We sell small gifts for children of eight and over and want an indoor toy helicopter that plays with the hand. It rises when a palm comes under it and sinks when the palm goes away. Height is all that the child controls, so the toy has to keep its balance by itself and must not spin like a top. It needs a cheerful cartoon cabin with a peaked cap, and a light at nose and tail.

The toy flies in living rooms, close to faces and fingers. It hits walls, falls on hard floors and is picked up by whatever part is nearest. A rotor that strikes a hand must give way, and a blocked rotor must not overheat anything. The toy starts and stops on our existing two-button infrared remote, and charges from an ordinary USB lead. An adult should be able to replace a worn-out battery with a small screwdriver.

| Item | Target or limit |
|---|---|
| Yearly volume | 200,000 |
| Flying mass | 24 g |
| Supply | 3.7 V nominal, rechargeable |
| Electrical power in the hover | 3.7 W |
| Circle swept by the blades | 160 mm at most |
| Height, with every moving part at its highest | 145 mm at most |
| Flight on a full charge | 4 minutes at least |
| Charging time | 60 minutes at most |
| Palm sensed below the toy | from 15 to 25 cm |
| Fall on a wooden floor | 1 m, still flies |
| Remote (given) | infrared, 940 nm, 38 kHz carrier |
| Charging lead (given) | micro-USB B plug, 5 V |
| Safety | EN 71-1 and IEC 62115 |
| Factory cost, assembled, without remote and box | 4 US dollars |

**Design reasoning**

**What hovering costs**

Mass rules everything here. My budget comes to 27.5 g: shell, glazing, tail and skids 10.8; rotor heads 3.8; blades 2.0; motor 2.5; cell 2.3; board 2.2; frame and cover 1.5; shafts 1.4; gears and small screws 1.0. That is a weight of 0.27 N.

A 141 mm circle has an area of 0.0156 m², so the ideal downwash is √(0.27 / (2 × 1.2 × 0.0156)) = 2.7 m/s and the ideal power 0.73 W. For real blades I estimate 4.2 mNm at 3,150 rpm, or 1.4 W. The full 160 mm would save 12% of the ideal power, but each blade would be 10 mm longer and heavier.

**Two rotors from one motor**

A single main rotor needs a tail rotor, with its own motor and something that senses yaw. Two coaxial rotors cancel each other's torque, but with a motor each they need a second driver and a gyro to match their speeds. The 4-dollar aim decides for one motor, geared to both rotors at equal speed. Nothing can then trim yaw in flight. The lower blades work in the downwash, so they get one degree more pitch to even the torques.

**Why twelve to one**

The 7 × 16 mm coreless motor is rated 0.5 mNm at 40,000 rpm. With 80% through greased gears, the ratio must exceed 4.2 / (0.8 × 0.5) = 10.5 for torque, and stay under 40,000 / 3,150 = 12.7 for speed. I take 8:32, then 12:36, which makes 12:1. The hover needs 0.44 mNm at 37,800 rpm.

A stepped gear drives the outer shaft's gear directly and the inner shaft's gear through a 12-tooth idler. The gears share one small box of moulded nylon on staggered levels, and teeth that must not mesh lie at least 0.6 mm apart as drawn, of which lift takes up to 0.3 mm. At the current limit the motor gives 0.75 mNm, or 7.2 mNm at the rotors. If one blocked rotor takes it all, the tooth force is 7.2 / 5.4 = 1.3 N.

All gears are moulded, module 0.3, and each mesh pairs nylon with acetal. Pinion, idler and outer gear are nylon; the stepped gear and inner gear are acetal.

**A mast still at risk in falls**

The outer shaft is a 2 mm stainless tube with a 1.5 mm bore, in two brass bushes 20 mm apart. The inner shaft is 1.2 mm spring wire, with 0.15 mm of air all round. Its bearings are the top of the lower hub and its gear's journal in the cover. Ground flats drive the gears and the lower hub, so plain tube and wire, cut to length, are enough.

A side push of 12 N at the upper stabiliser bar bends the wire over the lower hub with 12 × 28.5 / 0.170 = 2,000 MPa, about the limit of drawn spring wire. It also puts some 18 N on the lower hub's top, and 18 × 24 / 0.537 = 800 MPa in the tube at its upper bush. The tube is therefore hard-drawn.

**Heads that level themselves**

Each rotor has a weighted stabiliser bar that leads its blades by 45 degrees and feathers them through two snap-on links. The lower bar tilts 15 degrees each way and the upper 24. If the lower bar also had 24, its rising drum would reach 96 mm above the floor, while the upper drum dips to 91, so they would strike. As drawn they pass just over 1.5 mm apart.

The blades are 0.7 mm polypropylene and turn on posts, so a blade that hits a finger folds back by about 110 degrees. Rigid blades would save the posts but fail the finger. Spin pulls each blade out with 0.0005 kg × 0.043 m × 330² = 2.3 N. One moulded holder and cap serve both heads. Hubs and bars are moulded nylon, links acetal, and the bars' pins headed steel.

**A shell split along the nose**

The lower hub is pressed on for good and is 3.8 mm across, while the roof's hole is 2.6 mm. A one-piece canopy could not pass it. Left and right ABS halves close round the mast instead, and the same sideways pull frees dome, peak and boom. They stand on a one-piece belly. The cabin's walls are 0.9 mm, the thinnest I plan for in ABS at this size.

At 200,000 a year every plastic piece except the two cut sleeves is injection-moulded, which asks for drafted bosses and few undercuts. The skids are nylon, because they must bend and come back.

The motor's winding makes 0.9² × 0.8 = 0.65 W in the hover. Downwash enters by slots and holes in the roof, passes the slit motor socket and leaves by four slots in the belly.

**One receiver for hand and remote**

A 940 nm emitter, pulsed at 38 kHz, looks down; its light comes back from a palm to the receiver that also hears the remote. A second receiver would add cost for nothing. The two stand 31 mm apart on a board on edge along the keel, with charging socket and switch between them. A black sleeve lets the emitter's light out only below the belly.

The bought cell is a 75 mAh pouch, ahead of the mast to balance motor and tail. Motor, cell and tail lamp each have a lead pair with a plug of its own size, and no lead crosses a moving joint. The motor's plug has four ways, because it also takes the pair of a thermistor cemented to the can. Sixteen thread-forming screws, the lamps and the connectors are bought too.

**Building it and opening it**

Skids and board go into the belly. The frame takes bushes, motor with its thermistor, stepped gear and outer shaft. The lower head is pressed on over an anvil under the tube's foot, which must come before the inner shaft closes that access. Then follow inner shaft, gear cover and cell, and two screws fix the drive in the belly. The starboard half and tail go on, the leads are plugged in, and the port half closes with three screws. Links, mast sleeve and upper head come last; one set screw in a notch holds the upper head.

For a new cell, the same three screws free the port half with both rotors in place. The cell's tape peels and its plug pulls out.

**Check against the brief**

The changes asked for below under mass and fall are not yet in the model that follows, and both hold up its release.

- Volume: the moulded pieces and the stock tube and wire suit 200,000 a year.
- Mass, 24 g: missed, at 27.5 g. The shell is the largest share. With glazing, tail and skids it must lose the 3.5 g, a third of their 10.8 g, and whatever the change for the fall adds. That takes walls under 0.6 mm, with glazing and tail thinned alike, in a plastic that flows more easily than ABS and still takes glue, to be tried in the mould and in the fall.
- Supply: met, one 3.7 V lithium cell.
- Hover power: 0.94 A × 3.7 V = 3.5 W by estimate, with 0.04 A of it for lamps and electronics, to be tested. A climb at 1.14 A takes 4.2 W.
- Rotor circle: met, 141 mm.
- Height: met, 128 mm with the upper bar on its stop.
- Flight: 75 mAh / 0.94 A = 4.8 minutes, to be tested. A full cell should lift 1.3 times the weight; half charged with a hot motor, only about 1.1 times.
- Charging: 75 mAh at 100 mA is 45 minutes plus the final taper, to be tested.
- Palm sensing, balance and yaw: to be tested. Yaw depends on the blades' pitch alone.
- Fall: missed upside down, by estimate; otherwise to be tested, like knocks against walls and pick-up by any part. The fall brings 0.27 J, which at a steady 12 N needs 22 mm of give, and 45 mm in a spring that only climbs to 12 N; the upper bar stands just 28.5 mm above the lower hub. As drawn, a bent mast or lower hub is the first damage. Mast and upper head must be changed so that they lean aside under less than 12 N, leave the rest of the blow to the cabin and spring back; this and their firmness in flight have to be tested, and the change is likely to add weight.
- Remote and charging lead: met for carrier and plug, by a 38 kHz receiver and a micro-USB B socket. The receiver looks down, so the remote's reach is to be tested.
- Safety: to be tested. Blades fold, and the controller cuts a blocked motor after 0.2 s. The stabiliser bars don't fold, and their drums run at 0.037 m × 330 = 12 m/s. Their blow on a finger has to be worked out and tested before release, and the bars must be made to yield if it can injure. The motor can may reach some 87 °C inside the cabin by the end of a flight. The thermistor on it therefore makes the toy sink and land, and only then stops the motor, before the can overheats the cell; the setting has to be tested, and may cost flight time. A hot can also burns whoever opens the cabin, so the instructions for changing the cell begin with a wait of 15 minutes.
- Cell change: met, three screws and a plug.
- Peaked cap and lights: met as drawn, with a red lamp each at nose and tail.
- Cost: not costed. One motor, one receiver, shared holders and stock shafts serve it.

One weakness is still open. With the bars on their stops, a folded upper blade can brush the lower drum, and a folded lower blade the tail fin. The blades must be spread by hand before a flight, and the controller ramps the start. A child may forget, so starts with folded blades have to be tried; if they do damage, the bars' stops or the fin must change before release.

design.py (build123d, millimetres) builds the pieces and their assembly, and ends with product, the parts list, where each made piece names the folder of its shop programs. Its other words: bodies: what moves as one, the first standing still; joins: how the copies of a body hold; joints: a tree, each at 0 in the pose drawn; after: joints that move first; holds_by: the pair that keeps a setting, or hand, or load; stops: copies that meet at the end of a range; loops: pins that close a linkage; couples: gears, screws, belts and cables; cables: drawn only; order: each copy with the way it comes from, and how far; show: about six seconds of the product at work; yearly: how many are made in a year; spec: the ratings, loads, sizes and flows of such a product; drives: what moves each axis; balances: it walks, flies, swims or balances; tolerances: datums, sizes and fits that matter, by piece. Part 1 of 2:

FILE: design.py
"""Hand-sensing toy helicopter: one motor, two coaxial rotors, each with a stabiliser bar. The nose points to -x.

The two-button infrared remote, which starts and stops it, is a controller in a housing of its own and is left out."""
import math
from bisect import bisect
from functools import cache

from build123d import *


# ---- Cabin
WALL = 0.9
PLAY, FIT = 0.05, 0.15  # a glue line; room round a piece in its opening
DRAFT = 0.7
CABIN = [  # level sections: z, nose, back, half width
    (14, -19.5, -10, 3.2), (15, -22.8, 1, 8.6), (17, -26, 11.5, 13), (20, -29.2, 17.2, 16.3), (25, -31.7, 21.2, 18.7), (30, -31.8, 23.4, 19.3),
    (35, -30.4, 24.5, 19.1), (40, -28.3, 24.4, 18.4), (45, -25.4, 22.8, 16.8), (49, -21.8, 19.7, 14.2), (52, -16.6, 15, 10), (53.6, -11, 9, 4.8)]
FULLNESS = (2.45, 2.2)  # of the sections' front and rear halves; 2 is an ellipse
WAIST = 25
DOME_AT, DOME_LONG, DOME_R, DOME_WALL = (-2, 0, 49.4), 15.4, 9, 1
PEAK_AT, PEAK_R, PEAK_EDGE, PEAK_CROWN = (-18.2, 0, 41.9), 15.4, 1.0, 4.4
PEAK_ROOM = (10, 1.4, 2.1)  # its radius, and its floor and roof there
VENTS, VENT_D = [(-10.8, 47.7), (-8.4, 50.2), (-13.2, 49.9), (-11, 52.9)], 1.5  # x, z
DOME_SLOTS, DOME_SLOT = (-12.2, -7), (4.2, 1.3)
WINDOWS = [  # corners: x, z, radius
    [(-21.2, 29.8, 1.2), (-7.3, 30.2, 2), (-8, 44.4, 1.6), (-13.2, 44.4, 0.9)],
    [(-1.7, 29.9, 1.6), (9.2, 29.9, 1.6), (8, 44.5, 3.6), (-2, 44.8, 1.4)]]
DOORS = [
    [(-23.4, 30, 3), (-20, 23.3, 2), (-6.2, 23.3, 3.5), (-6.2, 46.2, 3.5), (-14.8, 46.2, 3.5)],
    [(-4.2, 23.3, 2.5), (10.2, 23.3, 4), (11.8, 30, 6), (10, 46.4, 5), (-4.2, 46.7, 2.5)]]
DOOR_LINE, RELIEF = 0.5, 0.2
PANE_T, PANE_SET, PANE_LAP, PANE_STRAPS = 1, 0.3, 0.9, (33, 41)  # a flange laps each window from inside, and two straps cross the pillar
RAISED = 0.4  # the face's rim, the windscreen and the doors' hinges stand so far proud of the canopy
RIM = [(-34, 27.1, 0.1), (-28.6, 27.1, 5), (-24.2, 33.6, 10), (-19.6, 43, 0.1), (-20.6, 43, 0.1), (-25, 33.9, 10), (-28.2, 29.3, 4), (-34, 29.3, 0.1)]
SCREEN = [(-28, 43, 0.1), (-17.7, 43, 0.3), (-12.9, 50.8, 1.5), (-18, 53.8, 0.1), (-28, 53.8, 0.1)]
HINGES, HINGE = [(-20.8, 29), (9.2, 29.2)], (3.6, 0.6)
MOUTH_HALF, MOUTH_BACK, MOUTH_FRONT = 9.5, -27.9, -29.9  # seen from below
PAD_FROM, PAD_Z = -12.5, 16.5  # the flat under the belly
SILL_FROM, SILL_Z = -13.6, 18.8  # the step above the struts
OUTLETS, OUTLET = [(4.2, y) for y in (-7.2, -5, 5, 7.2)], (5, 1.3)  # the downwash comes in at the roof, cools the motor and leaves here
SHELL_SCREWS = [(5.6, 54.4), (19, 29), (-16.2, 47.4)]  # x, z; driven from the starboard side
TABS, TAB_Y, TAB_Z, TAB_W, TAB_PEG = (-12, 3), 15.2, 27.2, 4.2, 1.6  # the belly hangs on pegs of the canopy
PROP_W, PROP_Z = 1.4, 23.6  # a rib under the gear cover's mast boss and the inner shaft takes a push on the mast
KEEPER_X = 12.2  # a rib of the canopy keeps the motor down in its socket
SHELF_X, SHELF_Z = 3.4, 53.9
BOARD_PEG, BOARD_PEG_D, BOARD_HOLE, BOARD_POST = (-18.5, 27), 1.3, 1.5, 2.1

# ---- Tail
BOOM = [(19, 32.4, 47.7, 6), (68.2, 42.9, 48.4, 2.2)]  # x, underside, top, half width
BOOM_SEAM, BOOM_TIP, BOOM_WALL = 44.4, 0.9, 1
KEEL_FROM, KEEL_SOLID = 20.5, 54
FIN = [(54.4, BOOM_SEAM - 0.5), (64.2, BOOM_SEAM - 0.5), (65, 57.6), (61.2, 57.6), (55.6, 48.4)]
LOWER_FIN = [(56, 43.2), (62.8, 43.6), (68.2, 35.9), (64.8, 35.9)]
FIN_T, FIN_PEG, FIN_PEG_D = 1, (59.5, 46), 1.2
TAIL_LAMP = (47.7, 0, 41.2)

# ---- Skids
SKID_Y, SKID_D, SPLAY = 20.5, 2, 29
SKID_LINE = [(23.8, SKID_D / 2), (-23, SKID_D / 2), (-26.6, 5.5), (-30.2, 5.5)]  # x, z from heel to toe
STRUTS = [(-11, -9.4, 17.8), (16.5, 8.4, 19.2)]  # x at the skid, x and z at the belly
STRUT_D, SKID_PEG, SKID_PEG_L, SKID_SEAT = (1.7, 2.3), 2.3, 3, 0.7

# ---- Screws: thread-forming pan heads
SCREW_D, SCREW_L, SET_SCREW_L, HEAD_D, HEAD_H = 1.2, 4, 2.5, 2.3, 1
PILOT, CLEAR, WELL, WELL_FLOOR, BOSS = 0.95, 1.4, 3, 1, 2.9

# ---- Gearbox, greased: 8:32, then 12:36 directly and through the idler, so 12:1 to each rotor; the moulds hold its centres to 0.03
MODULE, BACKLASH, PRESSURE = 0.3, 0.08, 20
PINION_TEETH, WHEEL_TEETH, SMALL_TEETH, SHAFT_TEETH = 8, 32, 12, 36
PINION_SHIFT, PINION_ADDENDUM = 0.5, 0.8  # in modules: its stub teeth are shifted outward, clear of undercut and of the bore
RATIO = WHEEL_TEETH / PINION_TEETH * SHAFT_TEETH / SMALL_TEETH
PINION_ROOM = 0.03  # added to the pinion's centre distance: the teeth's load draws the stepped gear toward it, through the play of its axle
GEAR_W, END_PLAY, TIGHT, LEAD = 1.2, 0.2, 0.03, 0.3
NYLON_TIGHT, ACETAL_TIGHT = 0.06, 0.05  # smooth press fits on shafts and on the idler's pin; nylon swells in damp air
BORE_BAND, TUBE_BAND, WIRE_BAND = 0.03, 0.035, 0.015  # each way: on the small moulded bores, on those for the outer shaft, and on the wires
WEB, WEB_SET = (2.3, MODULE * SHAFT_TEETH / 2 - 1.2), 0.3  # radii of the shaft gears' webs; the webs are sunk, and clear of all that runs
PASS = 0.6  # between gears that must not meet: lift raises the shafts' gears by up to 0.3
AXLE_D, AXLE_BORE = 1, 1.1
COVER_Z, DECK_Z, PLATE, FRAME_WALL = 25, 33.3, 0.7, 0.7
INNER_GEAR_Z, OUTER_GEAR_Z = 26.3, 30
SMALL_Z, IDLER_TOP, WHEEL_Z = INNER_GEAR_Z + GEAR_W + PASS, OUTER_GEAR_Z - PASS, OUTER_GEAR_Z + GEAR_W + PASS
THRUST = 0.1  # the stepped gear's upper thrust face
MOTOR_X, MOTOR_Z = 9.5, DECK_Z + PLATE
SOCKET_H = 8  # it grips half of the can
SOCKET_BAND = 0.09  # all under size, so that it still grips when the nylon is warm and damp
CORELESS_MOTOR_D = 7  # can diameter
CORELESS_MOTOR_L = 16  # can length, without the front bearing's nose
CORELESS_MOTOR_SHAFT = 1.0  # shaft diameter
CORELESS_MOTOR_E = 5  # shaft length from the front face
CORELESS_MOTOR_NOSE = 2.5  # diameter of the front bearing's nose
THERMISTOR_D, THERMISTOR_L = 1.6, 2.5  # a bead, cemented to the can's port side above the socket
THERMISTOR_AT = (MOTOR_X, -(CORELESS_MOTOR_D + THERMISTOR_D) / 2 - PLAY, MOTOR_Z + SOCKET_H + 1.5)
OUTER_D, OUTER_BORE, OUTER_TOP = 2, 1.5, 73
INNER_D, INNER_BORE, INNER_Z, INNER_TOP = 1.2, 1.3, PROP_Z + END_PLAY, 107.5  # it runs in the lower hub and on its gear's journal, clear of the outer shaft
SPIGOT_D, SPIGOT_L = 2.9, 2  # the inner gear's journal in the gear cover
OUTER_FLAT, INNER_FLAT = 0.9, 0.4  # from the axis: flats drive the gears and hubs, and pass the bearings without touching them
OUTER_FLAT_L, INNER_FLAT_L, NOTCH_L, POINT = 2.4, 4.5, 1.6, 0.15
BUSH_D, BUSH_BORE, BUSH_L = 3, 2.1, 2
BUSH_Z = DECK_Z - 0.3  # the lower bush stands proud and takes the lift
TUBE_D, TUBE_TOP = 4.4, 57
COVER_SCREWS, EARS = [(3.9, -6.8), (-0.9, 8.6)], [(1.8, -11.6), (1.8, 11.6)]
CELL, CELL_X = (6, 22, 15), -6.4  # thickness, length, height

# ---- Board, on edge over the keel; its x and y are the product's x and z
BOARD_T, BOARD_Y = 0.8, 3.2
BOARD = [(-23.6, 17.6), (-22, 16), (-14.5, 16), (-13.4, 17.6), (8.6, 17.6), (15.8, 21.2), (15.8, COVER_Z - 0.1), (-7.6, COVER_Z - 0.1), (-7.6, 32.4), (-11.6, 32.4),
         (-11.6, 41.4), (-24.8, 41.4), (-25.4, 36), (-29, 31), (-29, 24)]  # the belly's floor and the canopy's peg take the pull of the plug, and the gear cover its push
BOARD_SLOT, BOARD_BACKS, RIB_TOP = -13.2, (-23.6, 8.2), 21.5  # x of the belly's ribs: on both faces, and behind the board only
NOSE_LAMP, EMITTER = (-25.3, 0, 19.2), (13, 0, 20.6)  # their flanges
LAMP_D, LAMP_FLANGE, LAMP_L, LAMP_BEND, LEG, LEG_PITCH, LEG_HOLE = 3, 3.8, 5.2, 2.9, 0.45, 2.54, 0.9
NOSE_BEND, TAIL_LEG = 5, 3
RECEIVER_AT, USB_AT, SWITCH_AT = (-18.4, 17.6), (-7.4, 20.3), (5.8, 19.9)  # socket, prop and switch stand between emitter and receiver
RECEIVER, RECEIVER_LIFT, LENS_D, LENS_Z = (5, 2.8, 6.95), 0.5, 4, 4.9  # Vishay Minicast package
USB, USB_MOUTH, USB_BACK = (7.5, 2.5), 3.39, 1.9  # micro-USB B, Molex 105017
USB_REAR_LEGS, USB_FRONT_LEGS, USB_HOLE, USB_SLOT = [(-2.5, 1.46), (2.5, 1.46)], [(-3.5, -1.24), (3.5, -1.24)], 0.85, (1.3, 0.6)
SLIDE_SWITCH_L = 8.5  # body length along the travel
SLIDE_SWITCH_W = 3.7  # body width
SLIDE_SWITCH_H = 3.5  # body height, along the lever
SLIDE_SWITCH_TURN = 90  # 0: lever up from the board, 90: lever level with the board
SLIDE_SWITCH_MID = 1.85  # height of the body's middle above the board
SLIDE_SWITCH_LEVER = 4  # how far the lever stands out
SLIDE_SWITCH_LEVER_X = 2  # lever size along the travel
SLIDE_SWITCH_LEVER_Y = 1.5  # lever size across
SLIDE_SWITCH_TRAVEL = 2  # travel from one position to the next
SLIDE_SWITCH_WAYS = 2  # positions
SLIDE_SWITCH_PINS = [[-2.5, 2.7], [0, 2.7], [2.5, 2.7]]  # pins' places on the board, x and y: behind the body, clear of its steel frame
SLIDE_SWITCH_PEGS = [-4.1, 4.1]  # x of the frame's solder legs
SLIDE_SWITCH_PIN = 0.6  # pin width
PLUGS = {  # Molex PicoBlade and JST SH, no two alike: the middle of the socket's body, ways, pitch, depth, and how far its pins lie off the middle
    "Cell": dict(at=(-14.9, 39), ways=2, pitch=1.25, deep=3.2, pins=-0.45),
    "Motor": dict(at=(-21, 39), ways=4, pitch=1.25, deep=3.2, pins=-0.45),
    "Tail": dict(at=(-25.9, 28.4), ways=2, pitch=1, deep=2.9, pins=None)}
HEADER_H, HEADER_WALL, HEADER_END, HEADER_HOLE, MATED_H = 4.2, 0.45, 1.5, 0.5, 5.7
SHADE_BORE, SHADE_WALL, SHADE_L = LAMP_FLANGE - 0.04, 0.3, 5.7  # its length under the flange

# ---- Rotor heads
LOWER_Z, UPPER_Z, BAR_RISE = 68.5, 100, 9.5
HUB_D, HUB_FOOT, HUB_COLLAR, LOWER_HUB_TOP, UPPER_HUB_TOP = 3.1, 3.6, 3.8, 12.5, 12.3
SLEEVE_D, SLEEVE_PLAY = 2.4, 0.8  # its end play keeps the two hubs free of each other when the nylon swells
BAR_LEAD, STUD_R, BALL_D, NECK_D, STALK = 45, 7.7, 2, 1.2, (3, 1.5)  # the stalk's width and height at its root
BAR_R, DRUM_D, DRUM_H, DRUM_DISH, ARM_D = 37, 7.5, 3.8, (4, 0.2), 1.6
BAR_LIMIT = {"lower": 15, "upper": 24}  # each eye stops on its hub; with both on their stops the drums pass 1.5 apart
EYE_HALF, EYE_BOSS, EYE_BOSS_D, STOP_LAND = 2.2, 3.6, 2.8, 0.5
BAR_PIN_L, BAR_PIN_HEAD = 2.7, (1.8, 0.4)  # two steel pins, tight in each eye, turn in its hub
HOLDER_W, HOLDER_L, HOLDER_END, HOLDER_T, FORK = 8, 14, 6, 1.3, 1.6
BLADE_PIN_R, CAP_SCREW_R, POST_D, POST_SPIGOT = 12.5, 6.6, 3, 0.3
HOLDER_WINDOW, CAP_WINDOW, HOLDER_PIN, HOLDER_PIN_R = (6.6, 5.2), (6.6, 5.8), 1.4, 4.6
SET_SCREW_Z = 5.3
LINK_EYE, LINK_T, LINK_W = 3.5, 1.6, 1.3
BALL_SEAT, THROAT, BALL_WINDOW = BALL_D + 0.05, 1.9, 1.5  # the ball stretches the throat by 5%, and stops on the far lip
BALL_BAND = 0.035  # each way on the throats and on all ball studs, so that every link catches; a seat has its whole band over size, and stays free
BLADE = [(4.5, 2.8), (8, 3.8), (57.5, 2.6), (57.5, -8), (12, -13), (4.6, -2.9)]  # outline from the root: leading edge, tip, trailing edge
BLADE_T, ROOT_T, ROOT_D, PITCH, CAMBER_R = 0.7, 1.4, 5.8, (15, 11), 50  # pitch at root and tip
YAW_TRIM = 1  # more pitch on the lower blades, which work in the downwash, so that both rotors take the same torque

HEADS = {"lower": dict(z=LOWER_Z, hand=1, heading=-121, tilt=BAR_LIMIT["lower"], folds=(24, 48)),
         "upper": dict(z=UPPER_Z, hand=-1, heading=-88, tilt=BAR_LIMIT["upper"], folds=(81, 54))}

UP, DOWN = (Align.CENTER, Align.CENTER, Align.MIN), (Align.CENTER, Align.CENTER, Align.MAX)
CUT, KEEP = Mode.SUBTRACT, Mode.INTERSECT
sin, cos, tan = (lambda a, f=f: f(math.radians(a)) for f in (math.sin, math.cos, math.tan))


# ---------------------------------------------------------------- Shapes that several pieces use
def rod(start, end, d, d_end=None):
    """A cylinder or cone between two points."""
    way = Vector(end) - Vector(start)
    plane = Plane(start, z_dir=way)
    return Solid.make_cylinder(d / 2, way.length, plane) if d_end is None else Solid.make_cone(d / 2, d_end / 2, way.length, plane)


def post(start, end, d):
    """A drafted pin or boss, d across at its free end."""
    return rod(start, end, d + 2 * tan(DRAFT) * (Vector(end) - Vector(start)).length, d)


def peg(start, end, d):
    """A short locating pin with a lead-in."""
    pin = rod(start, end, d)
    return pin.chamfer(0.3, None, pin.faces().sort_by_distance(end)[0].edges())


def block(x, y, z):
    return Solid.make_box(x[1] - x[0], y[1] - y[0], z[1] - z[0], Plane((x[0], y[0], z[0])))


def rib(x, y, root, tip):
    """A drafted upright block, x by y at its tip."""
    def level(z, more):
        return Wire.make_polygon([(x[0] - more, y[0] - more, z), (x[1] + more, y[0] - more, z), (x[1] + more, y[1] + more, z), (x[0] - more, y[1] + more, z)])
    return Solid.make_loft([level(root, tan(DRAFT) * abs(tip - root)), level(tip, 0)], ruled=True)


def rounded(corners, grow=0):
    """A polygon with a radius at each corner."""
    with BuildSketch() as outline:
        Polygon(*[c[:2] for c in corners], align=None)
        for x, y, radius in corners:
            fillet(outline.vertices().sort_by_distance((x, y, 0))[0], radius)
        if grow:
            offset(amount=grow)
    return outline.sketch.face()


def across(face, y0, y1):
    """An outline in x and z, drawn across the product from y0 to y1."""
    return Solid.extrude(Plane.XZ.offset(-y0) * face, (0, y1 - y0, 0))


def along(face, x0, x1):
    """An outline in y and z, drawn along the product from x0 to x1."""
    return Solid.extrude(Plane.YZ.offset(x0) * face, (x1 - x0, 0, 0))


@cache
def cabin_line(column, out):
    """Points (z, size) of the cabin's nose, back or side line, moved outward by out."""
    way = -1 if column == 1 else 1
    run = [0]
    for a, b in zip(CABIN, CABIN[1:]):
        run.append(run[-1] + math.hypot(b[0] - a[0], b[3] - a[3]))
    line = Edge.make_spline([Vector(row[0], way * row[column]) for row in CABIN], parameters=run)
    spots = [(line.position_at(k / 240), line.tangent_at(k / 240)) for k in range(241)]
    return [(p.X - out * t.Y, way * (p.Y + out * t.X)) for p, t in spots]


def cabin_section(z, out):
    sizes = []
    for column in (1, 2, 3):
        line = cabin_line(column, out)
        k = min(max(bisect(line, (z,)), 1), len(line) - 1)
        (z0, a), (z1, b) = line[k - 1], line[k]
        sizes.append(a + (b - a) * (z - z0) / (z1 - z0))
    nose, back, half = sizes
    points = []
    for angle in range(90, 450, 15):
        n = FULLNESS[cos(angle) > 0]
        reach = (abs(cos(angle)) ** n + abs(sin(angle)) ** n) ** (-1 / n)
        points.append(Vector((nose + back) / 2 + (back - nose) / 2 * reach * cos(angle), half * reach * sin(angle), z))
    return Wire([Edge.make_spline(points, periodic=True, parameters=list(range(len(points) + 1)))])


@cache
def skin(out=0.0):
    """The cabin as a solid, grown by out."""
    return Solid.make_loft([cabin_section(z, out) for z, _ in cabin_line(3, out)[::12]])


@cache
def layer(inner, outer):
    return skin(outer) - skin(inner)


@cache
def dome(out=0.0):
    with BuildPart() as shape:
        with BuildSketch(Plane.XZ):
            Ellipse(DOME_LONG + out, DOME_R + out)
            split(bisect_by=Plane.XZ, keep=Keep.TOP)
        revolve(axis=Axis.X)
    return Pos(DOME_AT) * shape.part


@cache
def peak():
    with BuildPart() as shape:
        with BuildSketch(Plane.XZ):
            with BuildLine():
                under = Line((0, 0), (PEAK_R - PEAK_EDGE / 2, 0.6))
                edge = TangentArc(under @ 1, (PEAK_R - PEAK_EDGE / 2 + 0.1, 0.6 + PEAK_EDGE), tangent=under % 1)
                top = TangentArc((0, PEAK_CROWN), edge @ 1, tangent=(1, 0))
                Line(top @ 0, under @ 0)
            make_face()
        revolve(axis=Axis.Z)
    return Pos(PEAK_AT) * shape.part


def peak_room(more=0):
    """The peak is cored from inside."""
    r, low, high = PEAK_ROOM
    with BuildPart() as room:
        with BuildSketch(Plane.XZ):
            Polygon((0, low - 0.4 - more), (r + more, low - more), (r + more, high + more), (r / 2, high + 0.9 + more), (0, high + 1 + more), align=None)
        revolve(axis=Axis.Z)
    return Pos(PEAK_AT) * room.part


@cache
def boom(out=0.0):
    """The tail boom, widest at its seam, with a rounded tip."""
    def section(x, low, top, half):
        low, top, half = low - out, top + out, half + out
        turns = range(0, 181, 30)
        return Wire([Edge.make_spline([Vector(x, way * half * cos(a), BOOM_SEAM + high * sin(a)) for a in turns], [(0, 0, high), (0, 0, -high)], parameters=list(map(math.radians, turns)), scale=False)
                     for high, way in ((top - BOOM_SEAM, 1), (low - BOOM_SEAM, -1))])
    (x0, *root), (x1, *tip) = BOOM
    if out <= -BOOM_WALL:  # the room ends ahead of the solid tip
        share = (KEEL_SOLID + 10 - x0) / (x1 - x0)
        return Solid.make_loft([section(x0 - 0.5, *root), section(KEEL_SOLID + 10, *(a + (b - a) * share for a, b in zip(root, tip)))], ruled=True)
    shape = Solid.make_loft([section(x0, *root), section(x1, *tip)], ruled=True)
    if out:
        return shape
    low, top, half = tip
    rounding = [(BOOM_TIP * sin(a), BOOM_TIP * (1 - cos(a))) for a in (0, 30, 55, 80)]
    return shape.fuse(Solid.make_loft([section(x1 + on, low + less, top - less, half - less) for on, less in rounding]))


def door_lines(side):
    return [across(rounded(door, DOOR_LINE / 2) - rounded(door, -DOOR_LINE / 2), side * 8, side * 22).cut(skin(-RELIEF)) for door in DOORS]


def dome_slots():
    with BuildSketch(Plane.XY.offset(53)) as slots:
        with Locations(*[(x, 0) for x in DOME_SLOTS]):
            SlotOverall(*DOME_SLOT, rotation=90)
    return [Solid.extrude(face, (0, 0, 7)) for face in slots.sketch.faces()]


def hinge_outlines():
    with BuildSketch() as outlines:
        with Locations(*HINGES):
            SlotOverall(*HINGE)
    return outlines.sketch.faces()


def fin_outline(corners, grow=0):
    return rounded([(x, z, 0.7) for x, z in corners], grow)


def tail_seats():
    """Where the tail's root and its fin pass through the canopy."""
    return [boom(FIT) & block((0, 40), (-10, 10), (20, BOOM_SEAM)), across(fin_outline(FIN, FIT), -FIN_T / 2 - FIT, 1)]


def strut_root(strut):
    """Where a port strut meets the belly."""
    return Vector(strut[1], -SKID_Y + (strut[2] - SKID_D / 2) * tan(SPLAY), strut[2])


# ---------------------------------------------------------------- Shell
@cache
def canopy_shell():
    """What both canopy halves share, as the port half."""
    with BuildPart() as shell:
        add(skin())
        add(across(rounded(SCREEN, DOOR_LINE), -22, 1).cut(skin(-RELIEF)), mode=CUT)  # the line round the windscreen
        add([dome(), peak(), boom() & block((0, 80), (-10, 10), (BOOM_SEAM, 60))])
        add([across(rounded(corners), -22, 1) & skin(RAISED) for corners in (RIM, SCREEN)])
        add([skin(-WALL), dome(-DOME_WALL), boom(-BOOM_WALL), peak_room(), across(rounded(SCREEN, -WALL - 0.1), -22, 1) & skin(RAISED - WALL - 0.1)], mode=CUT)
        add(block((-40, 80), (-30, 0), (WAIST, 70)), mode=KEEP)
        add(tail_seats(), mode=CUT)
        add(door_lines(-1), mode=CUT)
        add([across(outline, -22, -8) & layer(-WALL / 2, RAISED) for outline in hinge_outlines()])
        add([across(rounded(window), -22, -8) for window in WINDOWS], mode=CUT)
        add([rod((x, -20, z), (x, 1, z), VENT_D) for x, z in VENTS] + dome_slots(), mode=CUT)
        shelf = Rot(-90, 0, 0) * rib((-SHELF_X, SHELL_SCREWS[0][0]), (-SHELF_Z - 1, -SHELF_Z), -9, 0)
        add(shelf & dome(-WALL / 2))  # it steadies the mast tube
        keeper = Rot(-90, 0, 0) * rib((KEEPER_X - WALL / 2, KEEPER_X + WALL / 2), (-56, -MOTOR_Z - CORELESS_MOTOR_L - FIT), -12, 0)
        add(keeper & skin(-WALL / 2))
        add([rod((0, 0, 50), (0, 0, TUBE_TOP + 0.25), TUBE_D + 0.2), rod((0, 0, 50), (0, 0, 60), OUTER_D + 0.6)], mode=CUT)
        for x in TABS:  # pegs and shoulders for the belly's tabs
            add(post((x, -20, TAB_Z), (x, -TAB_Y - PLAY, TAB_Z), BOSS) & skin(-WALL / 2))
            add(peg((x, -TAB_Y - 0.5, TAB_Z), (x, -TAB_Y + 2, TAB_Z), TAB_PEG))
        x, z = FIN_PEG
        add(rod((x, -3, z), (x, 0, z), FIN_PEG_D) & boom(-BOOM_WALL / 2))  # peg into the fin's root
    return shell.part


def screw_boss(x, z, d):
    """A boss from the port wall to the middle plane."""
    return post((x, -14, z), (x, 0, z), d) & (dome(-WALL / 2) if z > CABIN[-1][0] else skin(-WALL / 2))


def screw_wells(more=0):
    return [post((x, -16, z), (x, more / 2 - WELL_FLOOR, z), WELL + more) for x, z in SHELL_SCREWS]


@cache
def make_canopy_port():
    with BuildPart() as half:
        add(canopy_shell())
        for x, z in SHELL_SCREWS:
            add(screw_boss(x, z, BOSS))
            add(rod((x, 0, z), (x, -SCREW_L, z), PILOT), mode=CUT)
        x, z = BOARD_PEG  # this post keeps the board against the starboard half's shoulder
        add(post((x, -19, z), (x, BOARD_Y - BOARD_T - PLAY, z), BOARD_POST) & skin(-WALL / 2))
    return half.part


@cache
def make_canopy_starboard():
    with BuildPart() as half:
        add(canopy_shell())
        for x, z in SHELL_SCREWS:
            add(screw_boss(x, z, WELL + 2 * WALL))
            add(rod((x, 0, z), (x, -2, z), CLEAR), mode=CUT)
        add(screw_wells(), mode=CUT)
        x, z = BOARD_PEG
        add(post((x, -19, z), (x, -BOARD_Y - PLAY, z), BOARD_POST) & skin(-WALL / 2))
        add(peg((x, -BOARD_Y - 1, z), (x, -BOARD_Y + BOARD_T - PLAY, z), BOARD_PEG_D))
        mirror(about=Plane.XZ, mode=Mode.REPLACE)
    return half.part


@cache
def belly_body(out=0.0):
    """The lower cabin with the flat between the struts."""
    with BuildSketch() as flat:
        Polygon((PAD_FROM - 4, PAD_Z - 6), (30, PAD_Z - 6), (30, PAD_Z), (PAD_FROM, PAD_Z), align=None)
        if out:
            offset(amount=-1.1 * out)
    return skin(out) - across(flat.sketch.face(), -25, 25)


def belly_openings():
    """Upright cuts for lamp, receiver, socket, switch, emitter and cooling air."""
    y = BOARD_Y - BOARD_T
    with BuildPart() as cuts:
        with BuildSketch(Plane.XY.offset(12)):
            with Locations(NOSE_LAMP[:2]):
                Circle(LAMP_D / 2 + 0.2)
            with Locations((RECEIVER_AT[0], y - LENS_Z)):
                Circle(LENS_D / 2 + 0.3)
            with Locations((USB_AT[0], y - USB[1] / 2)):
                RectangleRounded(USB[0] + 2 * FIT, USB[1] + 2 * FIT, 0.5)  # it steadies the micro-USB B socket's mouth
            with Locations((SWITCH_AT[0], y - SLIDE_SWITCH_MID)):
                RectangleRounded(SLIDE_SWITCH_LEVER_X + SLIDE_SWITCH_TRAVEL + 1, SLIDE_SWITCH_LEVER_Y + 1, 0.4)
            with Locations(EMITTER[:2]):
                Circle(SHADE_BORE / 2 + SHADE_WALL + FIT)
            with Locations(*OUTLETS):
                SlotOverall(*OUTLET)
        extrude(amount=9)
    return cuts.part


def board_rib(x, wide, side, reach, top):
    """A rib at the board's port (-1) or starboard (1) face, with a lead-in."""
    face = BOARD_Y - BOARD_T / 2 + side * (BOARD_T / 2 + FIT)
    shape = rib((x - wide / 2, x + wide / 2), sorted((face, face + side * reach)), 14.5, top)
    return shape.chamfer(LEAD, None, [shape.edges().sort_by_distance((x, face, top))[0]])


def mouth(grow=0):
    with BuildSketch(Plane.XY.offset(16)) as outline:
        with BuildLine():
            lip = ThreePointArc((MOUTH_BACK + grow, -MOUTH_HALF - grow), (MOUTH_FRONT - grow, 0), (MOUTH_BACK + grow, MOUTH_HALF + grow))
            Line(lip @ 1, lip @ 0)
        make_face()
    return Solid.extrude(outline.sketch.face(), (0, 0, 8.5))


def sill(grow=0):
    return across(rounded([(SILL_FROM, 12, 0.1), (SILL_FROM, SILL_Z, 1.5), (25, SILL_Z, 0.1), (25, 12, 0.1)], grow), -22, 22)


def tab_holes(side, reach):
    return [rod((x, side * (TAB_Y - 2), TAB_Z), (x, side * reach, TAB_Z), TAB_PEG + 0.25) for x in TABS]


def skid_seats():
    return [post((x, side * y, 12), (x, side * y, z + SKID_SEAT), SKID_PEG + 1.1) for x, y, z in map(strut_root, STRUTS) for side in (-1, 1)]


@cache
def make_belly():
    with BuildPart() as belly:
        add(belly_body())
        add(belly_body(-WALL), mode=CUT)
        add(block((-40, 40), (-30, 30), (0, WAIST)), mode=KEEP)
        add(door_lines(-1) + door_lines(1), mode=CUT)
        backing = layer(-WALL - RELIEF - 0.1, -WALL / 2) & belly_body(-WALL / 3)  # it keeps the wall whole behind mouth and sill
        for relief in (mouth, sill):
            add(relief(WALL) & backing)
            add(relief().cut(skin(-RELIEF)), mode=CUT)
        fittings, holes = [], []  # all inside
        for side in (-1, 1):
            for x in TABS:
                fittings.append(rib((x - TAB_W / 2, x + TAB_W / 2), sorted((side * (TAB_Y - 0.1), side * (TAB_Y - 1.1))), 17, TAB_Z + 2))
            holes += tab_holes(side, TAB_Y + 1)
            for strut in STRUTS:
                x, y, z = strut_root(strut)
                fittings += [post((x, side * y, 14), (x, side * y, z + SKID_SEAT + SKID_PEG_L), SKID_PEG + 2), post((x, side * y, 14), (x, side * y, z + SKID_SEAT + 1), SKID_PEG + 3)]
                holes.append(rod((x, side * y, 12), (x, side * y, WAIST), SKID_PEG + FIT))
        for x, y in EARS:
            fittings.append(post((x, y, 15), (x, y, COVER_Z), BOSS))
            holes.append(rod((x, y, COVER_Z), (x, y, COVER_Z - 5), PILOT))
        fittings += [board_rib(x, WALL, 1, 2, RIB_TOP) for x in (BOARD_SLOT, *BOARD_BACKS)] + [board_rib(BOARD_SLOT, WALL, -1, 2, RIB_TOP)]
        fittings += [board_rib(0, PROP_W, -1, 4.4, PROP_Z), board_rib(0, WALL, 1, 2, COVER_Z)]
        add([f & belly_body(-WALL / 2) for f in fittings])
        add(holes + skid_seats(), mode=CUT)
        add([belly_openings(), rod(NOSE_LAMP, Vector(NOSE_LAMP) + (0, 0, 3), LAMP_FLANGE + 0.2)], mode=CUT)
    return belly.part


@cache
def make_tail():
    x, y, z = TAIL_LAMP
    with BuildPart() as tail:
        add(boom() & block((KEEL_FROM, 80), (-10, 10), (20, BOOM_SEAM)))
        add(boom(-BOOM_WALL) & block((0, KEEL_SOLID), (-10, 10), (20, 60)), mode=CUT)
        add([across(fin_outline(corners), -FIN_T / 2, FIN_T / 2) for corners in (FIN, LOWER_FIN)])
        add(rod((x, y, 36), (x, y, z), LAMP_D + 2.4) & boom(-BOOM_WALL / 2))  # seat of the lamp
        add([rod((x, y, 35), (x, y, z), LAMP_D + 0.1), rod((x, y, z), (x, y, 50), LAMP_FLANGE + 0.2)], mode=CUT)
        add(rod((FIN_PEG[0], -1, FIN_PEG[1]), (FIN_PEG[0], 1, FIN_PEG[1]), FIN_PEG_D + 0.2), mode=CUT)
    return tail.part


@cache
def make_glazing_port():
    """Two dark panes, set in from inside on one flange that is cemented to the wall all round."""
    with BuildPart() as glazing:
        with BuildSketch(mode=Mode.PRIVATE) as flange:
            add([rounded(window, PANE_LAP) for window in WINDOWS])
            with Locations(*[((WINDOWS[0][1][0] + WINDOWS[1][0][0]) / 2, z) for z in PANE_STRAPS]):
                Rectangle(8, 1.5)
            add([rounded(window, -0.7) for window in WINDOWS], mode=CUT)
        add(across(flange.sketch.face(), -22, -8) & layer(-WALL - PLAY - PANE_T, -WALL - PLAY))
        add([across(rounded(window, -FIT), -22, -8) & layer(-PANE_SET - PANE_T, -PANE_SET) for window in WINDOWS])
    return glazing.part


@cache
def make_glazing_starboard():
    with BuildPart() as glazing:
        add(make_glazing_port())
        mirror(about=Plane.XZ, mode=Mode.REPLACE)
    return glazing.part


@cache
def make_skid_port():
    with BuildPart() as skid:
        with BuildLine(Plane.XZ.offset(SKID_Y)) as line:
            FilletPolyline(*SKID_LINE, radius=2)
        with BuildSketch(Plane(line.line @ 0, z_dir=line.line % 0)):
            Circle(SKID_D / 2)
        sweep()
        for x, z in (SKID_LINE[0], SKID_LINE[-1]):
            with Locations(Location((x, -SKID_Y, z), (0, 90, 0))):
                Sphere(SKID_D / 2)
        for strut in STRUTS:
            root = strut_root(strut)
            add(rod((strut[0], -SKID_Y, SKID_D / 2), root, *STRUT_D))
            with Locations(root):
                Sphere(SKID_PEG / 2 + 0.4)
                with Locations((0, 0, SKID_SEAT)):
                    Box(4, 4, 2, align=UP, mode=CUT)
                    Cylinder(SKID_PEG / 2, SKID_PEG_L, align=UP)
            chamfer(skid.edges().filter_by_position(Axis.Z, root.Z + SKID_SEAT + SKID_PEG_L - 0.01, root.Z + SKID_SEAT + SKID_PEG_L + 0.01), 0.3)
    return skid.part


@cache
def make_skid_starboard():
    with BuildPart() as skid:
        add(make_skid_port())
        mirror(about=Plane.XZ, mode=Mode.REPLACE)
    return skid.part


# ---------------------------------------------------------------- Drive
def centres(a, b):
    return MODULE * (a + b) / 2


def corner_angle(a, b, opposite):
    return math.degrees(math.acos((a * a + b * b - opposite ** 2) / (2 * a * b)))


LAY_R = centres(SMALL_TEETH, SHAFT_TEETH)
STEPPED_AZ = corner_angle(LAY_R, MOTOR_X, centres(PINION_TEETH, WHEEL_TEETH) + MODULE * PINION_SHIFT + PINION_ROOM)
IDLER_AZ = STEPPED_AZ + corner_angle(LAY_R, LAY_R, centres(SMALL_TEETH, SMALL_TEETH))
STEPPED, IDLER = ((LAY_R * cos(a), LAY_R * sin(a)) for a in (STEPPED_AZ, IDLER_AZ))
MOTOR, MAST = (MOTOR_X, 0), (0, 0)
GEAR_ROOM = [(MAST, SHAFT_TEETH), (STEPPED, WHEEL_TEETH), (IDLER, SMALL_TEETH), (MOTOR, PINION_TEETH + 6)]
FLOOR_Z = COVER_Z + PLATE
AXLE_Z, AXLE_L = 26.6, 8  # it is shut in between two blind holes
PIN_SEAT, PIN_L, PIN_HEAD = IDLER_TOP + 0.1, 5.5, (1.8, 0.6)
COVER_PEG_L = 1.5


def pin_profile(length, head):
    """Half the section of a headed pin; the head stands on z = 0."""
    r, (head_d, high) = AXLE_D / 2, head
    return [(0, high), (head_d / 2 - 0.2, high), (head_d / 2, high - 0.2), (head_d / 2, 0), (r, 0), (r, POINT - length), (r - POINT, -length), (0, -length)]


def meshed(driver_at, driver_teeth, driver_turn, at, teeth):
    """The turn at which a gear's gaps take its driver's teeth."""
    way = math.degrees(math.atan2(at[1] - driver_at[1], at[0] - driver_at[0]))
    return way + 180 + 180 / teeth + (way - driver_turn) * driver_teeth / teeth


OUTER_TURN = HEADS["lower"]["heading"] + BAR_LEAD  # the shaft's flats keep gear and hub in line
STEPPED_TURN = meshed(MAST, SHAFT_TEETH, OUTER_TURN, STEPPED, SMALL_TEETH)
PINION_TURN = meshed(STEPPED, WHEEL_TEETH, STEPPED_TURN, MOTOR, PINION_TEETH)
IDLER_TURN = meshed(STEPPED, SMALL_TEETH, STEPPED_TURN, IDLER, SMALL_TEETH)
SCREW_TURN = HEADS["upper"]["heading"] - BAR_LEAD + 90
INNER_TURN = SCREW_TURN + math.remainder(meshed(IDLER, SMALL_TEETH, IDLER_TURN, MAST, SHAFT_TEETH) - SCREW_TURN, 360 / SHAFT_TEETH)


def teeth_outline(teeth, shift=0, addendum=1):
    """Involute teeth, the first on +x."""
    pitch = MODULE * teeth / 2
    base, root, tip = pitch * cos(PRESSURE), pitch + (shift - 1.25) * MODULE, pitch + (shift + addendum) * MODULE
    involute = lambda r: math.degrees(math.tan(a := math.acos(min(base / r, 1))) - a)
    half = lambda r: 90 / teeth + math.degrees((shift * MODULE * tan(PRESSURE) - BACKLASH / 4) / pitch) + involute(pitch) - involute(r)
    spot = lambda r, angle: Vector(r * cos(angle), r * sin(angle))
    flank = [max(base, root), (max(base, root) + tip) / 2, tip]
    edges = []
    for k in range(teeth):
        mid, step = 360 * k / teeth, 360 / teeth
        for way in (-1, 1):
            edges.append(Edge.make_three_point_arc(*(spot(r, mid + way * half(r)) for r in flank)))
            if root < base:
                edges.append(Edge.make_line(spot(root, mid + way * half(root)), spot(base, mid + way * half(base))))
        edges.append(Edge.make_line(spot(tip, mid - half(tip)), spot(tip, mid + half(tip))))
        edges.append(Edge.make_line(spot(root, mid + half(root)), spot(root, mid + step - half(root))))
    return Face(Wire(edges))


def lead_in(at, z, d, way, lead=LEAD):
    """The cone at the mouth of an upright hole that runs up (1) or down (-1) from z."""
    return rod((*at, z), (*at, z + way * lead), d + 2 * lead, d)


def bore(d, z0, z1, lead=POINT):
    """An upright hole with a lead-in at each end."""
    return [rod((0, 0, z0), (0, 0, z1), d), lead_in(MAST, z0, d, 1, lead), lead_in(MAST, z1, d, -1, lead)]


def flat(at, z0, z1):
    """What a flat, facing +x, takes off a shaft or leaves standing in a bore."""
    return block((at, 2), (-2, 2), (z0, z1))


PINION_W = 3
PINION_Z = DECK_Z - 0.1 - PINION_W


@cache
def make_pinion():
    with BuildPart() as pinion:
        extrude(teeth_outline(PINION_TEETH, PINION_SHIFT, PINION_ADDENDUM), PINION_W, dir=(0, 0, 1))
        add(bore(CORELESS_MOTOR_SHAFT - NYLON_TIGHT, 0, PINION_W, 0.1), mode=CUT)
    return pinion.part


@cache
def make_stepped_gear():
    rise = WHEEL_Z - SMALL_Z
    with BuildPart() as gear:
        extrude(teeth_outline(SMALL_TEETH), rise, dir=(0, 0, 1))
        extrude(Pos(0, 0, rise) * teeth_outline(WHEEL_TEETH), GEAR_W, dir=(0, 0, 1))
        with BuildSketch(Plane.XY.offset(rise + GEAR_W)):
            Circle(MODULE * WHEEL_TEETH / 2 - 1.1)
        extrude(amount=-WEB_SET, mode=CUT)
        with Locations((0, 0, rise)):
            Cylinder(1.3, GEAR_W + THRUST, align=UP)
        add(bore(AXLE_BORE, 0, rise + GEAR_W + THRUST), mode=CUT)
    return gear.part


@cache
def make_idler_gear():
    with BuildPart() as gear:
        extrude(teeth_outline(SMALL_TEETH), IDLER_TOP - INNER_GEAR_Z, dir=(0, 0, 1))
        add(bore(AXLE_BORE, 0, IDLER_TOP - INNER_GEAR_Z), mode=CUT)
    return gear.part


def shaft_gear(hole, hub, high, flat_at, flat_top, spigot=0):
    """A wheel with a D-shaped bore; its shaft goes in from above until the flat's end meets."""
    with BuildPart() as gear:
        extrude(teeth_outline(SHAFT_TEETH), GEAR_W, dir=(0, 0, 1))
        with BuildSketch():
            Circle(WEB[1])
            Circle(WEB[0], mode=CUT)
        extrude(amount=WEB_SET, mode=CUT)
        Cylinder(hub / 2, high, align=UP)
        if spigot:
            add(rod((0, 0, 0), (0, 0, -spigot), SPIGOT_D))
            chamfer(gear.faces().sort_by(Axis.Z)[0].edges(), POINT)
        seat = rod((0, 0, -spigot), (0, 0, high), hole) - flat(flat_at, -spigot - 1, flat_top)
        add([seat, lead_in(MAST, high, hole, -1, POINT)], mode=CUT)
    return gear.part


@cache
def make_outer_gear():
    return shaft_gear(OUTER_D - NYLON_TIGHT, 3.6, BUSH_Z - END_PLAY - OUTER_GEAR_Z, OUTER_FLAT, OUTER_FLAT_L)


@cache
def make_inner_gear():
    return shaft_gear(INNER_D - ACETAL_TIGHT, 3, OUTER_GEAR_Z - 0.1 - INNER_GEAR_Z, INNER_FLAT, INNER_Z + INNER_FLAT_L - INNER_GEAR_Z, SPIGOT_L)


def tube(d, inside, length, lead=0):
    with BuildPart() as piece:
        with BuildSketch():
            Circle(d / 2)
            if inside:
                Circle(inside / 2, mode=CUT)
        extrude(amount=length)
        if lead:
            chamfer(piece.edges().filter_by(GeomType.CIRCLE).group_by(SortBy.RADIUS)[-1], lead)
    return piece.part


OUTER_L, INNER_L, NOTCH_Z = OUTER_TOP - OUTER_GEAR_Z, INNER_TOP - INNER_Z, UPPER_Z + SET_SCREW_Z - INNER_Z
OUTER_FLATS = [(0, OUTER_FLAT_L), (OUTER_L - OUTER_FLAT_L, OUTER_L)]
INNER_FLATS = [(0, INNER_FLAT_L), (NOTCH_Z - NOTCH_L / 2, NOTCH_Z + NOTCH_L / 2)]  # the upper is a notch, in which the hub's screw also holds the lift
TUBE_POINT = (0.1, 0.8)  # its lead-ins: depth and length


def make_outer_shaft():
    """Hard-drawn tube: a push on the upper head strains it most at its upper bush."""
    with BuildPart() as shaft:
        with BuildSketch(Plane.XZ):
            r, (deep, long) = OUTER_D / 2, TUBE_POINT
            Polygon((OUTER_BORE / 2, 0), (r - deep, 0), (r, long), (r, OUTER_L - long), (r - deep, OUTER_L), (OUTER_BORE / 2, OUTER_L), align=None)
        revolve(axis=Axis.Z)
        add([flat(OUTER_FLAT, *span) for span in OUTER_FLATS], mode=CUT)
    return shaft.part


def make_inner_shaft():
    """Spring wire: the upper head stands on it alone, and takes the falls."""
    with BuildPart() as shaft:
        add(tube(INNER_D, 0, INNER_L, POINT))
        add([flat(INNER_FLAT, *span) for span in INNER_FLATS], mode=CUT)
    return shaft.part


def make_axle():
    return tube(AXLE_D, 0, AXLE_L, POINT)


def headed_pin(length, head):
    with BuildPart() as pin:
        with BuildSketch(Plane.XZ):
            Polygon(*pin_profile(length, head), align=None)
        revolve(axis=Axis.Z)
    return pin.part


def make_idler_pin():
    """Its head keeps the idler down."""
    return headed_pin(PIN_L, PIN_HEAD)


def make_bar_pin():
    return headed_pin(BAR_PIN_L, BAR_PIN_HEAD)


def make_bush():
    return tube(BUSH_D, BUSH_BORE, BUSH_L)


SLEEVE_Z = LOWER_Z + LOWER_HUB_TOP + PLAY


def make_mast_sleeve():
    """It lies loose on the inner shaft, captive between the hubs."""
    return tube(SLEEVE_D, INNER_D + 0.2, UPPER_Z - HUB_FOOT - LOWER_Z - LOWER_HUB_TOP - SLEEVE_PLAY)


def gear_room(root, tip, more):
    """Drafted rounds about the gears, wider at the root."""
    return [post((*at, root), (*at, tip), MODULE * (teeth + 2) + 0.7 + 2 * more) for at, teeth in GEAR_ROOM]


CELL_Z = DECK_Z + PLATE
STRAP_W = 2.4


def strap_window(z0):
    """The room in the cell's strap, open through the deck."""
    return rib((CELL_X - CELL[0] / 2 - 0.3, CELL_X + CELL[0] / 2 + 0.3), (-STRAP_W / 2 - 0.5, STRAP_W / 2 + 0.5), z0, CELL_Z + CELL[2] + 0.2)


@cache
def make_frame():
    top = DECK_Z + PLATE
    front, back = CELL_X - CELL[0] / 2 - 1.3, CELL_X + CELL[0] / 2 + 1.3
    with BuildPart() as frame:
        with BuildSketch(Plane.XY.offset(DECK_Z)):
            for at, teeth in GEAR_ROOM:
                with Locations(at):
                    Circle(MODULE * (teeth + 2) / 2 + 0.5 + FRAME_WALL)
            with Locations(MOTOR):
                Circle(CORELESS_MOTOR_D / 2 + FRAME_WALL + 0.3)
            with Locations(*COVER_SCREWS):
                Circle(BOSS / 2 + 0.2)
            with Locations((front, 0)):
                RectangleRounded(-front, 8, 1, align=(Align.MIN, Align.CENTER))  # shelf of the cell
        extrude(amount=PLATE)
        add(rib((front, back), (-STRAP_W / 2, STRAP_W / 2), top, CELL_Z + CELL[2] + 0.2 + FRAME_WALL))
        add(rib((0, MOTOR_X), (-0.4, 0.4), top, top + SOCKET_H - 0.5))  # web
        add([post((0, 0, top), (0, 0, TUBE_TOP), TUBE_D - 0.1), post((*MOTOR, top), (*MOTOR, top + SOCKET_H), CORELESS_MOTOR_D + 2 * FRAME_WALL)])
        add(post((*STEPPED, top), (*STEPPED, AXLE_Z + AXLE_L + 1.1), AXLE_D + 2 * FRAME_WALL))
        for spot in PolarLocations(MODULE * (SHAFT_TEETH + 2) / 2 - 0.25, 3, 100, 345):  # pegs that centre the cover before the axle enters it
            add(spot * peg((0, 0, DECK_Z), (0, 0, DECK_Z - COVER_PEG_L), 1.2))
        add(strap_window(DECK_Z - 1), mode=CUT)
        grip = CORELESS_MOTOR_D - 0.1
        add([rod((*MOTOR, top), (*MOTOR, top + SOCKET_H), grip), lead_in(MOTOR, top + SOCKET_H, grip, -1), rod((*MOTOR, DECK_Z - 1), (*MOTOR, top), 4)], mode=CUT)
        with Locations(MOTOR):  # the socket is slit, so that it springs and air reaches the can
            with PolarLocations(0, 3):
                add(rib((2, 6), (-0.9, 0.9), top + SOCKET_H + 1, top + 1.5), mode=CUT)
        middle = (DECK_Z + TUBE_TOP) / 2
        for end, way in ((BUSH_Z, 1), (TUBE_TOP, -1)):
            add([rod((0, 0, end), (0, 0, end + way * BUSH_L), BUSH_D - 0.1), post((0, 0, end), (0, 0, middle), OUTER_D + 0.35)], mode=CUT)
        add([lead_in(MAST, DECK_Z, BUSH_D - 0.1, 1), lead_in(MAST, TUBE_TOP, BUSH_D - 0.1, -1)], mode=CUT)
        add([rod((*STEPPED, WHEEL_Z), (*STEPPED, AXLE_Z + AXLE_L + 0.4), AXLE_D + 0.04), lead_in(STEPPED, DECK_Z, AXLE_D + 0.04, 1)], mode=CUT)
        with Locations(*[(*at, top) for at in COVER_SCREWS]):
            Hole(CLEAR / 2)
    return frame.part


@cache
def make_gear_cover():
    with BuildPart() as cover:
        add(gear_room(COVER_Z, DECK_Z, FRAME_WALL))
        with BuildSketch(Plane.XY.offset(COVER_Z)):
            with Locations((EARS[0][0], 0)):
                SlotCenterToCenter(EARS[1][1] - EARS[0][1], 3.6, rotation=90)
        extrude(amount=PLATE)
        add([post((*at, COVER_Z), (*at, DECK_Z), BOSS) for at in COVER_SCREWS])
        add(gear_room(DECK_Z + 0.1, FLOOR_Z, 0), mode=CUT)
        journal_boss, foot = SPIGOT_D + 0.1 + 2 * FRAME_WALL, PROP_Z + PLAY
        add([rod((*IDLER, PIN_SEAT - PIN_L), (*IDLER, COVER_Z), BOSS), rod((*MAST, foot), (*MAST, COVER_Z), journal_boss)])
        for at, top, boss, floor, hole in ((MAST, INNER_GEAR_Z, journal_boss, foot, SPIGOT_D + 0.1), (STEPPED, SMALL_Z, 2.4, AXLE_Z, AXLE_D + 0.04),
                                           (IDLER, INNER_GEAR_Z, 2.4, PIN_SEAT - PIN_L, AXLE_D - NYLON_TIGHT)):  # thrust faces and their bores
            add(rod((*at, COVER_Z), (*at, top - PLAY), boss))
            add([rod((*at, floor), (*at, top), hole), lead_in(at, top - PLAY, hole, -1)], mode=CUT)
        add([rod((*at, DECK_Z), (*at, DECK_Z - 5), PILOT) for at in COVER_SCREWS], mode=CUT)
        with Locations(*[(*at, FLOOR_Z) for at in EARS]):
            Hole(CLEAR / 2)
    return cover.part

# ---------------------------------------------------------------- Rotor heads: x runs along the span, or along the bar
def trunnions(z, heading, d, reach):
    """Two opposite pins with round ends."""
    with BuildPart() as pins:
        with BuildSketch():
            SlotOverall(2 * reach, d)
            split(bisect_by=Plane.XZ, keep=Keep.TOP)
        revolve(axis=Axis.X)
    return Pos(0, 0, z) * Rot(0, 0, heading) * pins.part


def hub_body(hand, top, collar_h):
    """x runs along the bar; the holder's trunnions lie askew, and the bar's pins turn in the cross hole."""
    with BuildPart() as hub:
        with Locations((0, 0, -HUB_FOOT)):
            Cylinder(HUB_D / 2, HUB_FOOT + top, align=UP)
            Cylinder(HUB_COLLAR / 2, collar_h, align=UP)
        fillet(hub.edges().group_by(Axis.Z)[-1], 0.3)
        add(trunnions(0, -hand * BAR_LEAD, HOLDER_PIN, HOLDER_PIN_R))
        span, shoulder = Vector(cos(BAR_LEAD), -hand * sin(BAR_LEAD)), HOLDER_WINDOW[0] / 2 - 0.3
        add(rod(-span * shoulder, span * shoulder, HOLDER_PIN + 0.6))
        add([rod(way * span * shoulder, way * span * (shoulder + 0.35), HOLDER_PIN + 0.6, HOLDER_PIN - 0.1) for way in (1, -1)])
        cheek = EYE_HALF - 0.1
        add(rod((0, -cheek, BAR_RISE), (0, cheek, BAR_RISE), AXLE_BORE + 1.2))
        add(rod((0, -cheek, BAR_RISE), (0, cheek, BAR_RISE), AXLE_BORE), mode=CUT)
        add([rod((0, way * cheek, BAR_RISE), (0, way * (cheek - POINT), BAR_RISE), AXLE_BORE + 2 * POINT, AXLE_BORE) for way in (1, -1)], mode=CUT)
    return hub.part


def lower_hub_bore():
    """The outer shaft's D-shaped seat, and above it the inner shaft's bearing."""
    seat = OUTER_TOP - LOWER_Z
    return [rod((0, 0, -HUB_FOOT), (0, 0, seat), OUTER_D - NYLON_TIGHT) - flat(OUTER_FLAT, seat - OUTER_FLAT_L + 0.1, seat + 1), lead_in(MAST, -HUB_FOOT, OUTER_D - NYLON_TIGHT, 1),
            post((0, 0, seat), (0, 0, LOWER_HUB_TOP - 2), INNER_BORE + 0.15), rod((0, 0, seat), (0, 0, LOWER_HUB_TOP), INNER_BORE)]


@cache
def make_lower_hub():
    with BuildPart() as hub:
        add(hub_body(1, LOWER_HUB_TOP, HUB_FOOT + 1))
        add(lower_hub_bore(), mode=CUT)
    return hub.part


SET_SCREW_SEAT = INNER_FLAT + SET_SCREW_L


def upper_hub_bore():
    """A sliding fit that stops on the shaft's end."""
    return [rod((0, 0, -HUB_FOOT), (0, 0, INNER_TOP - UPPER_Z), INNER_D + PLAY), lead_in(MAST, -HUB_FOOT, INNER_D + PLAY, 1)]


@cache
def make_upper_hub():
    with BuildPart() as hub:
        add(hub_body(-1, UPPER_HUB_TOP, 0.5))
        add(rod((0, 0, SET_SCREW_Z), (0, SET_SCREW_SEAT - 0.2, SET_SCREW_Z), 2.6))
        add(upper_hub_bore() + [rod((0, 0, SET_SCREW_Z), (0, SET_SCREW_SEAT, SET_SCREW_Z), PILOT)], mode=CUT)
    return hub.part


def ball_stud(start, heading):
    """A ball on a stalk that widens to its root."""
    with BuildPart() as stud:
        with BuildSketch(Plane.YZ.offset(start)):
            Ellipse(STALK[0] / 2, STALK[1] / 2)
        with BuildSketch(Plane.YZ.offset(STUD_R - 0.7)):
            Circle(NECK_D / 2)
        loft()
        with Locations(Location((STUD_R, 0, 0), (0, 90, 0))):
            Sphere(BALL_D / 2)
    return Rot(0, 0, heading) * stud.part


def holder_outline():
    with BuildSketch() as outline:
        SlotCenterToCenter(2 * BLADE_PIN_R, HOLDER_END)
        RectangleRounded(HOLDER_L, HOLDER_W, 0.6)
    return outline.sketch


HOLDER_SCREWS = [(way * r, 0) for r in (CAP_SCREW_R, BLADE_PIN_R) for way in (1, -1)]
CAP_TOP = FORK / 2 + HOLDER_T


@cache
def make_blade_holder():
    with BuildPart() as holder:
        extrude(Pos(0, 0, -CAP_TOP) * holder_outline(), HOLDER_T)
        with BuildSketch(Plane.XY.offset(-FORK / 2)):
            RectangleRounded(HOLDER_L, HOLDER_W, 0.6)
            SlotCenterToCenter(2 * CAP_SCREW_R, POST_D)
        extrude(amount=FORK)
        with Locations(*[(x, y, -FORK / 2) for x, y in HOLDER_SCREWS[2:]]):
            Cylinder(POST_D / 2, FORK + POST_SPIGOT, align=UP)  # the blades turn on these posts
        chamfer(holder.faces().group_by(Axis.Z)[-1].edges(), 0.2)
        add([ball_stud(HOLDER_W / 2 - 0.1, heading) for heading in (90, -90)])
        Box(*HOLDER_WINDOW, 10, mode=CUT)
        with BuildSketch(Plane.YZ):  # beds of the trunnions
            with Locations((0, 1)):
                SlotCenterToCenter(2, HOLDER_PIN + 0.2, rotation=90)
        extrude(amount=HOLDER_PIN_R + 0.3, both=True, mode=CUT)
        with Locations(*HOLDER_SCREWS):
            Cylinder(PILOT / 2, 10, mode=CUT)
    return holder.part


@cache
def make_holder_cap():
    with BuildPart() as cap:
        extrude(Pos(0, 0, FORK / 2) * holder_outline(), HOLDER_T)
        fillet(cap.faces().sort_by(Axis.Z)[-1].edges(), 0.25)
        Box(*CAP_WINDOW, 10, mode=CUT)
        with Locations(*[(x, y, FORK / 2) for x, y in HOLDER_SCREWS[2:]]):
            Cylinder(POST_D / 2 + 0.1, POST_SPIGOT, align=UP, mode=CUT)
        with Locations(*HOLDER_SCREWS):
            Cylinder(CLEAR / 2, 10, mode=CUT)
    return cap.part


def bar_fittings(hand, start):
    """The two drums and ball studs of a bar."""
    with BuildPart() as fittings:
        with BuildSketch(Plane.XZ):
            edge = DRUM_D / 2 - DRUM_H / 2 * tan(1.5)
            dish, deep = DRUM_DISH[0] / 2, DRUM_DISH[1]
            face = [(edge, DRUM_H / 2), (dish, DRUM_H / 2), (dish - deep, DRUM_H / 2 - deep), (0, DRUM_H / 2 - deep)]
            Polygon(*[(r, -z) for r, z in face[::-1]], (DRUM_D / 2, 0), *face, align=None)
        drum = revolve(axis=Axis.Z, mode=Mode.PRIVATE)
        drum = drum.fillet(0.5, [e for e in drum.edges().filter_by(GeomType.CIRCLE) if abs(e.center().Z) > 1 and e.radius > dish + deep])
        with Locations((BAR_R, 0), (-BAR_R, 0)):
            add(drum)
        add([ball_stud(start, hand * (90 - BAR_LEAD) + turn) for turn in (0, 180)])
    return fittings.part


def eye_window(high, limit):
    """The opening round the hub. At the limit of tilt, a land at each end of it lies flat on the hub."""
    half = (HUB_D / 2 + (high / 2 - STOP_LAND) * sin(limit)) / cos(limit)
    with BuildPart() as window:
        with BuildSketch():
            RectangleRounded(2 * half, 2 * EYE_HALF, 0.5)
        extrude(amount=high, both=True)
        for way in (1, -1):
            Cylinder(HUB_D / 2 + 0.01, 4 * high, rotation=(0, way * limit, 0))
        Box(4 * half, 4 * EYE_HALF, max(high, EYE_BOSS_D), mode=KEEP)
    return window.part


def eye_boss():
    return rod((0, -EYE_BOSS, 0), (0, EYE_BOSS, 0), EYE_BOSS_D)


def eye_holes(way, reach=EYE_BOSS):
    """The seat of one pin, with its lead-in."""
    d = AXLE_D - TIGHT
    return [rod((0, way * EYE_HALF, 0), (0, way * reach, 0), d), rod((0, way * EYE_BOSS, 0), (0, way * (EYE_BOSS - 0.2), 0), d + 0.4, d)]


LOWER_EYE, LOWER_EYE_H = (6.2, 3.1), 2.4  # half length and half width; height


@cache
def make_lower_bar():
    with BuildPart() as bar:
        with BuildSketch():
            Ellipse(*LOWER_EYE)
        extrude(amount=LOWER_EYE_H / 2, both=True)
        fillet(bar.edges().filter_by(GeomType.ELLIPSE), 0.5)
        add([rod((-BAR_R, 0, 0), (BAR_R, 0, 0), ARM_D), eye_boss()])
        add(bar_fittings(1, 2.8))
        add([eye_window(LOWER_EYE_H, BAR_LIMIT["lower"]), *eye_holes(1), *eye_holes(-1)], mode=CUT)
    return bar.part


UPPER_EYE, UPPER_EYE_H, UPPER_ARM = (4.2, 3.3), 3, 4.2  # half length and half width; height; the arm's width at the root
ARCH_HALF, ARCH_KNEE, ARCH_TOP, ARCH_W, ARCH_T = 3.3, 4.6, 7.6, 1.6, 1.1


def arch_outline(inset):
    half, knee = ARCH_HALF - inset, ARCH_KNEE - 0.3 * inset
    return rounded([(half, 0, 0.1), (half - 0.05, knee, 1.6 - inset), (0, ARCH_TOP - 1.3 * inset, 1.6 - inset), (0.05 - half, knee, 1.6 - inset), (-half, 0, 0.1)])


@cache
def make_upper_bar():
    with BuildPart() as bar:
        with BuildSketch():
            RectangleRounded(2 * UPPER_EYE[0], 2 * UPPER_EYE[1], 0.8)
        extrude(amount=UPPER_EYE_H / 2, both=True)
        for way in (1, -1):
            with BuildSketch(Plane.YZ.offset(way * (UPPER_EYE[0] - 0.3))):
                Ellipse(UPPER_ARM / 2, UPPER_EYE_H / 2 - 0.1)
            with BuildSketch(Plane.YZ.offset(way * (BAR_R - 2))):
                Ellipse(ARM_D / 2, ARM_D / 2 - 0.05)
            loft()
        add(along(arch_outline(0), -ARCH_W / 2, ARCH_W / 2))
        add(along(arch_outline(ARCH_T), -2, 2) & block((-3, 3), (-5, 5), (UPPER_EYE_H / 2, 10)), mode=CUT)
        add([bar_fittings(-1, 3), eye_boss()])
        add([eye_window(UPPER_EYE_H, BAR_LIMIT["upper"]), *eye_holes(1), *eye_holes(-1)], mode=CUT)
    return bar.part
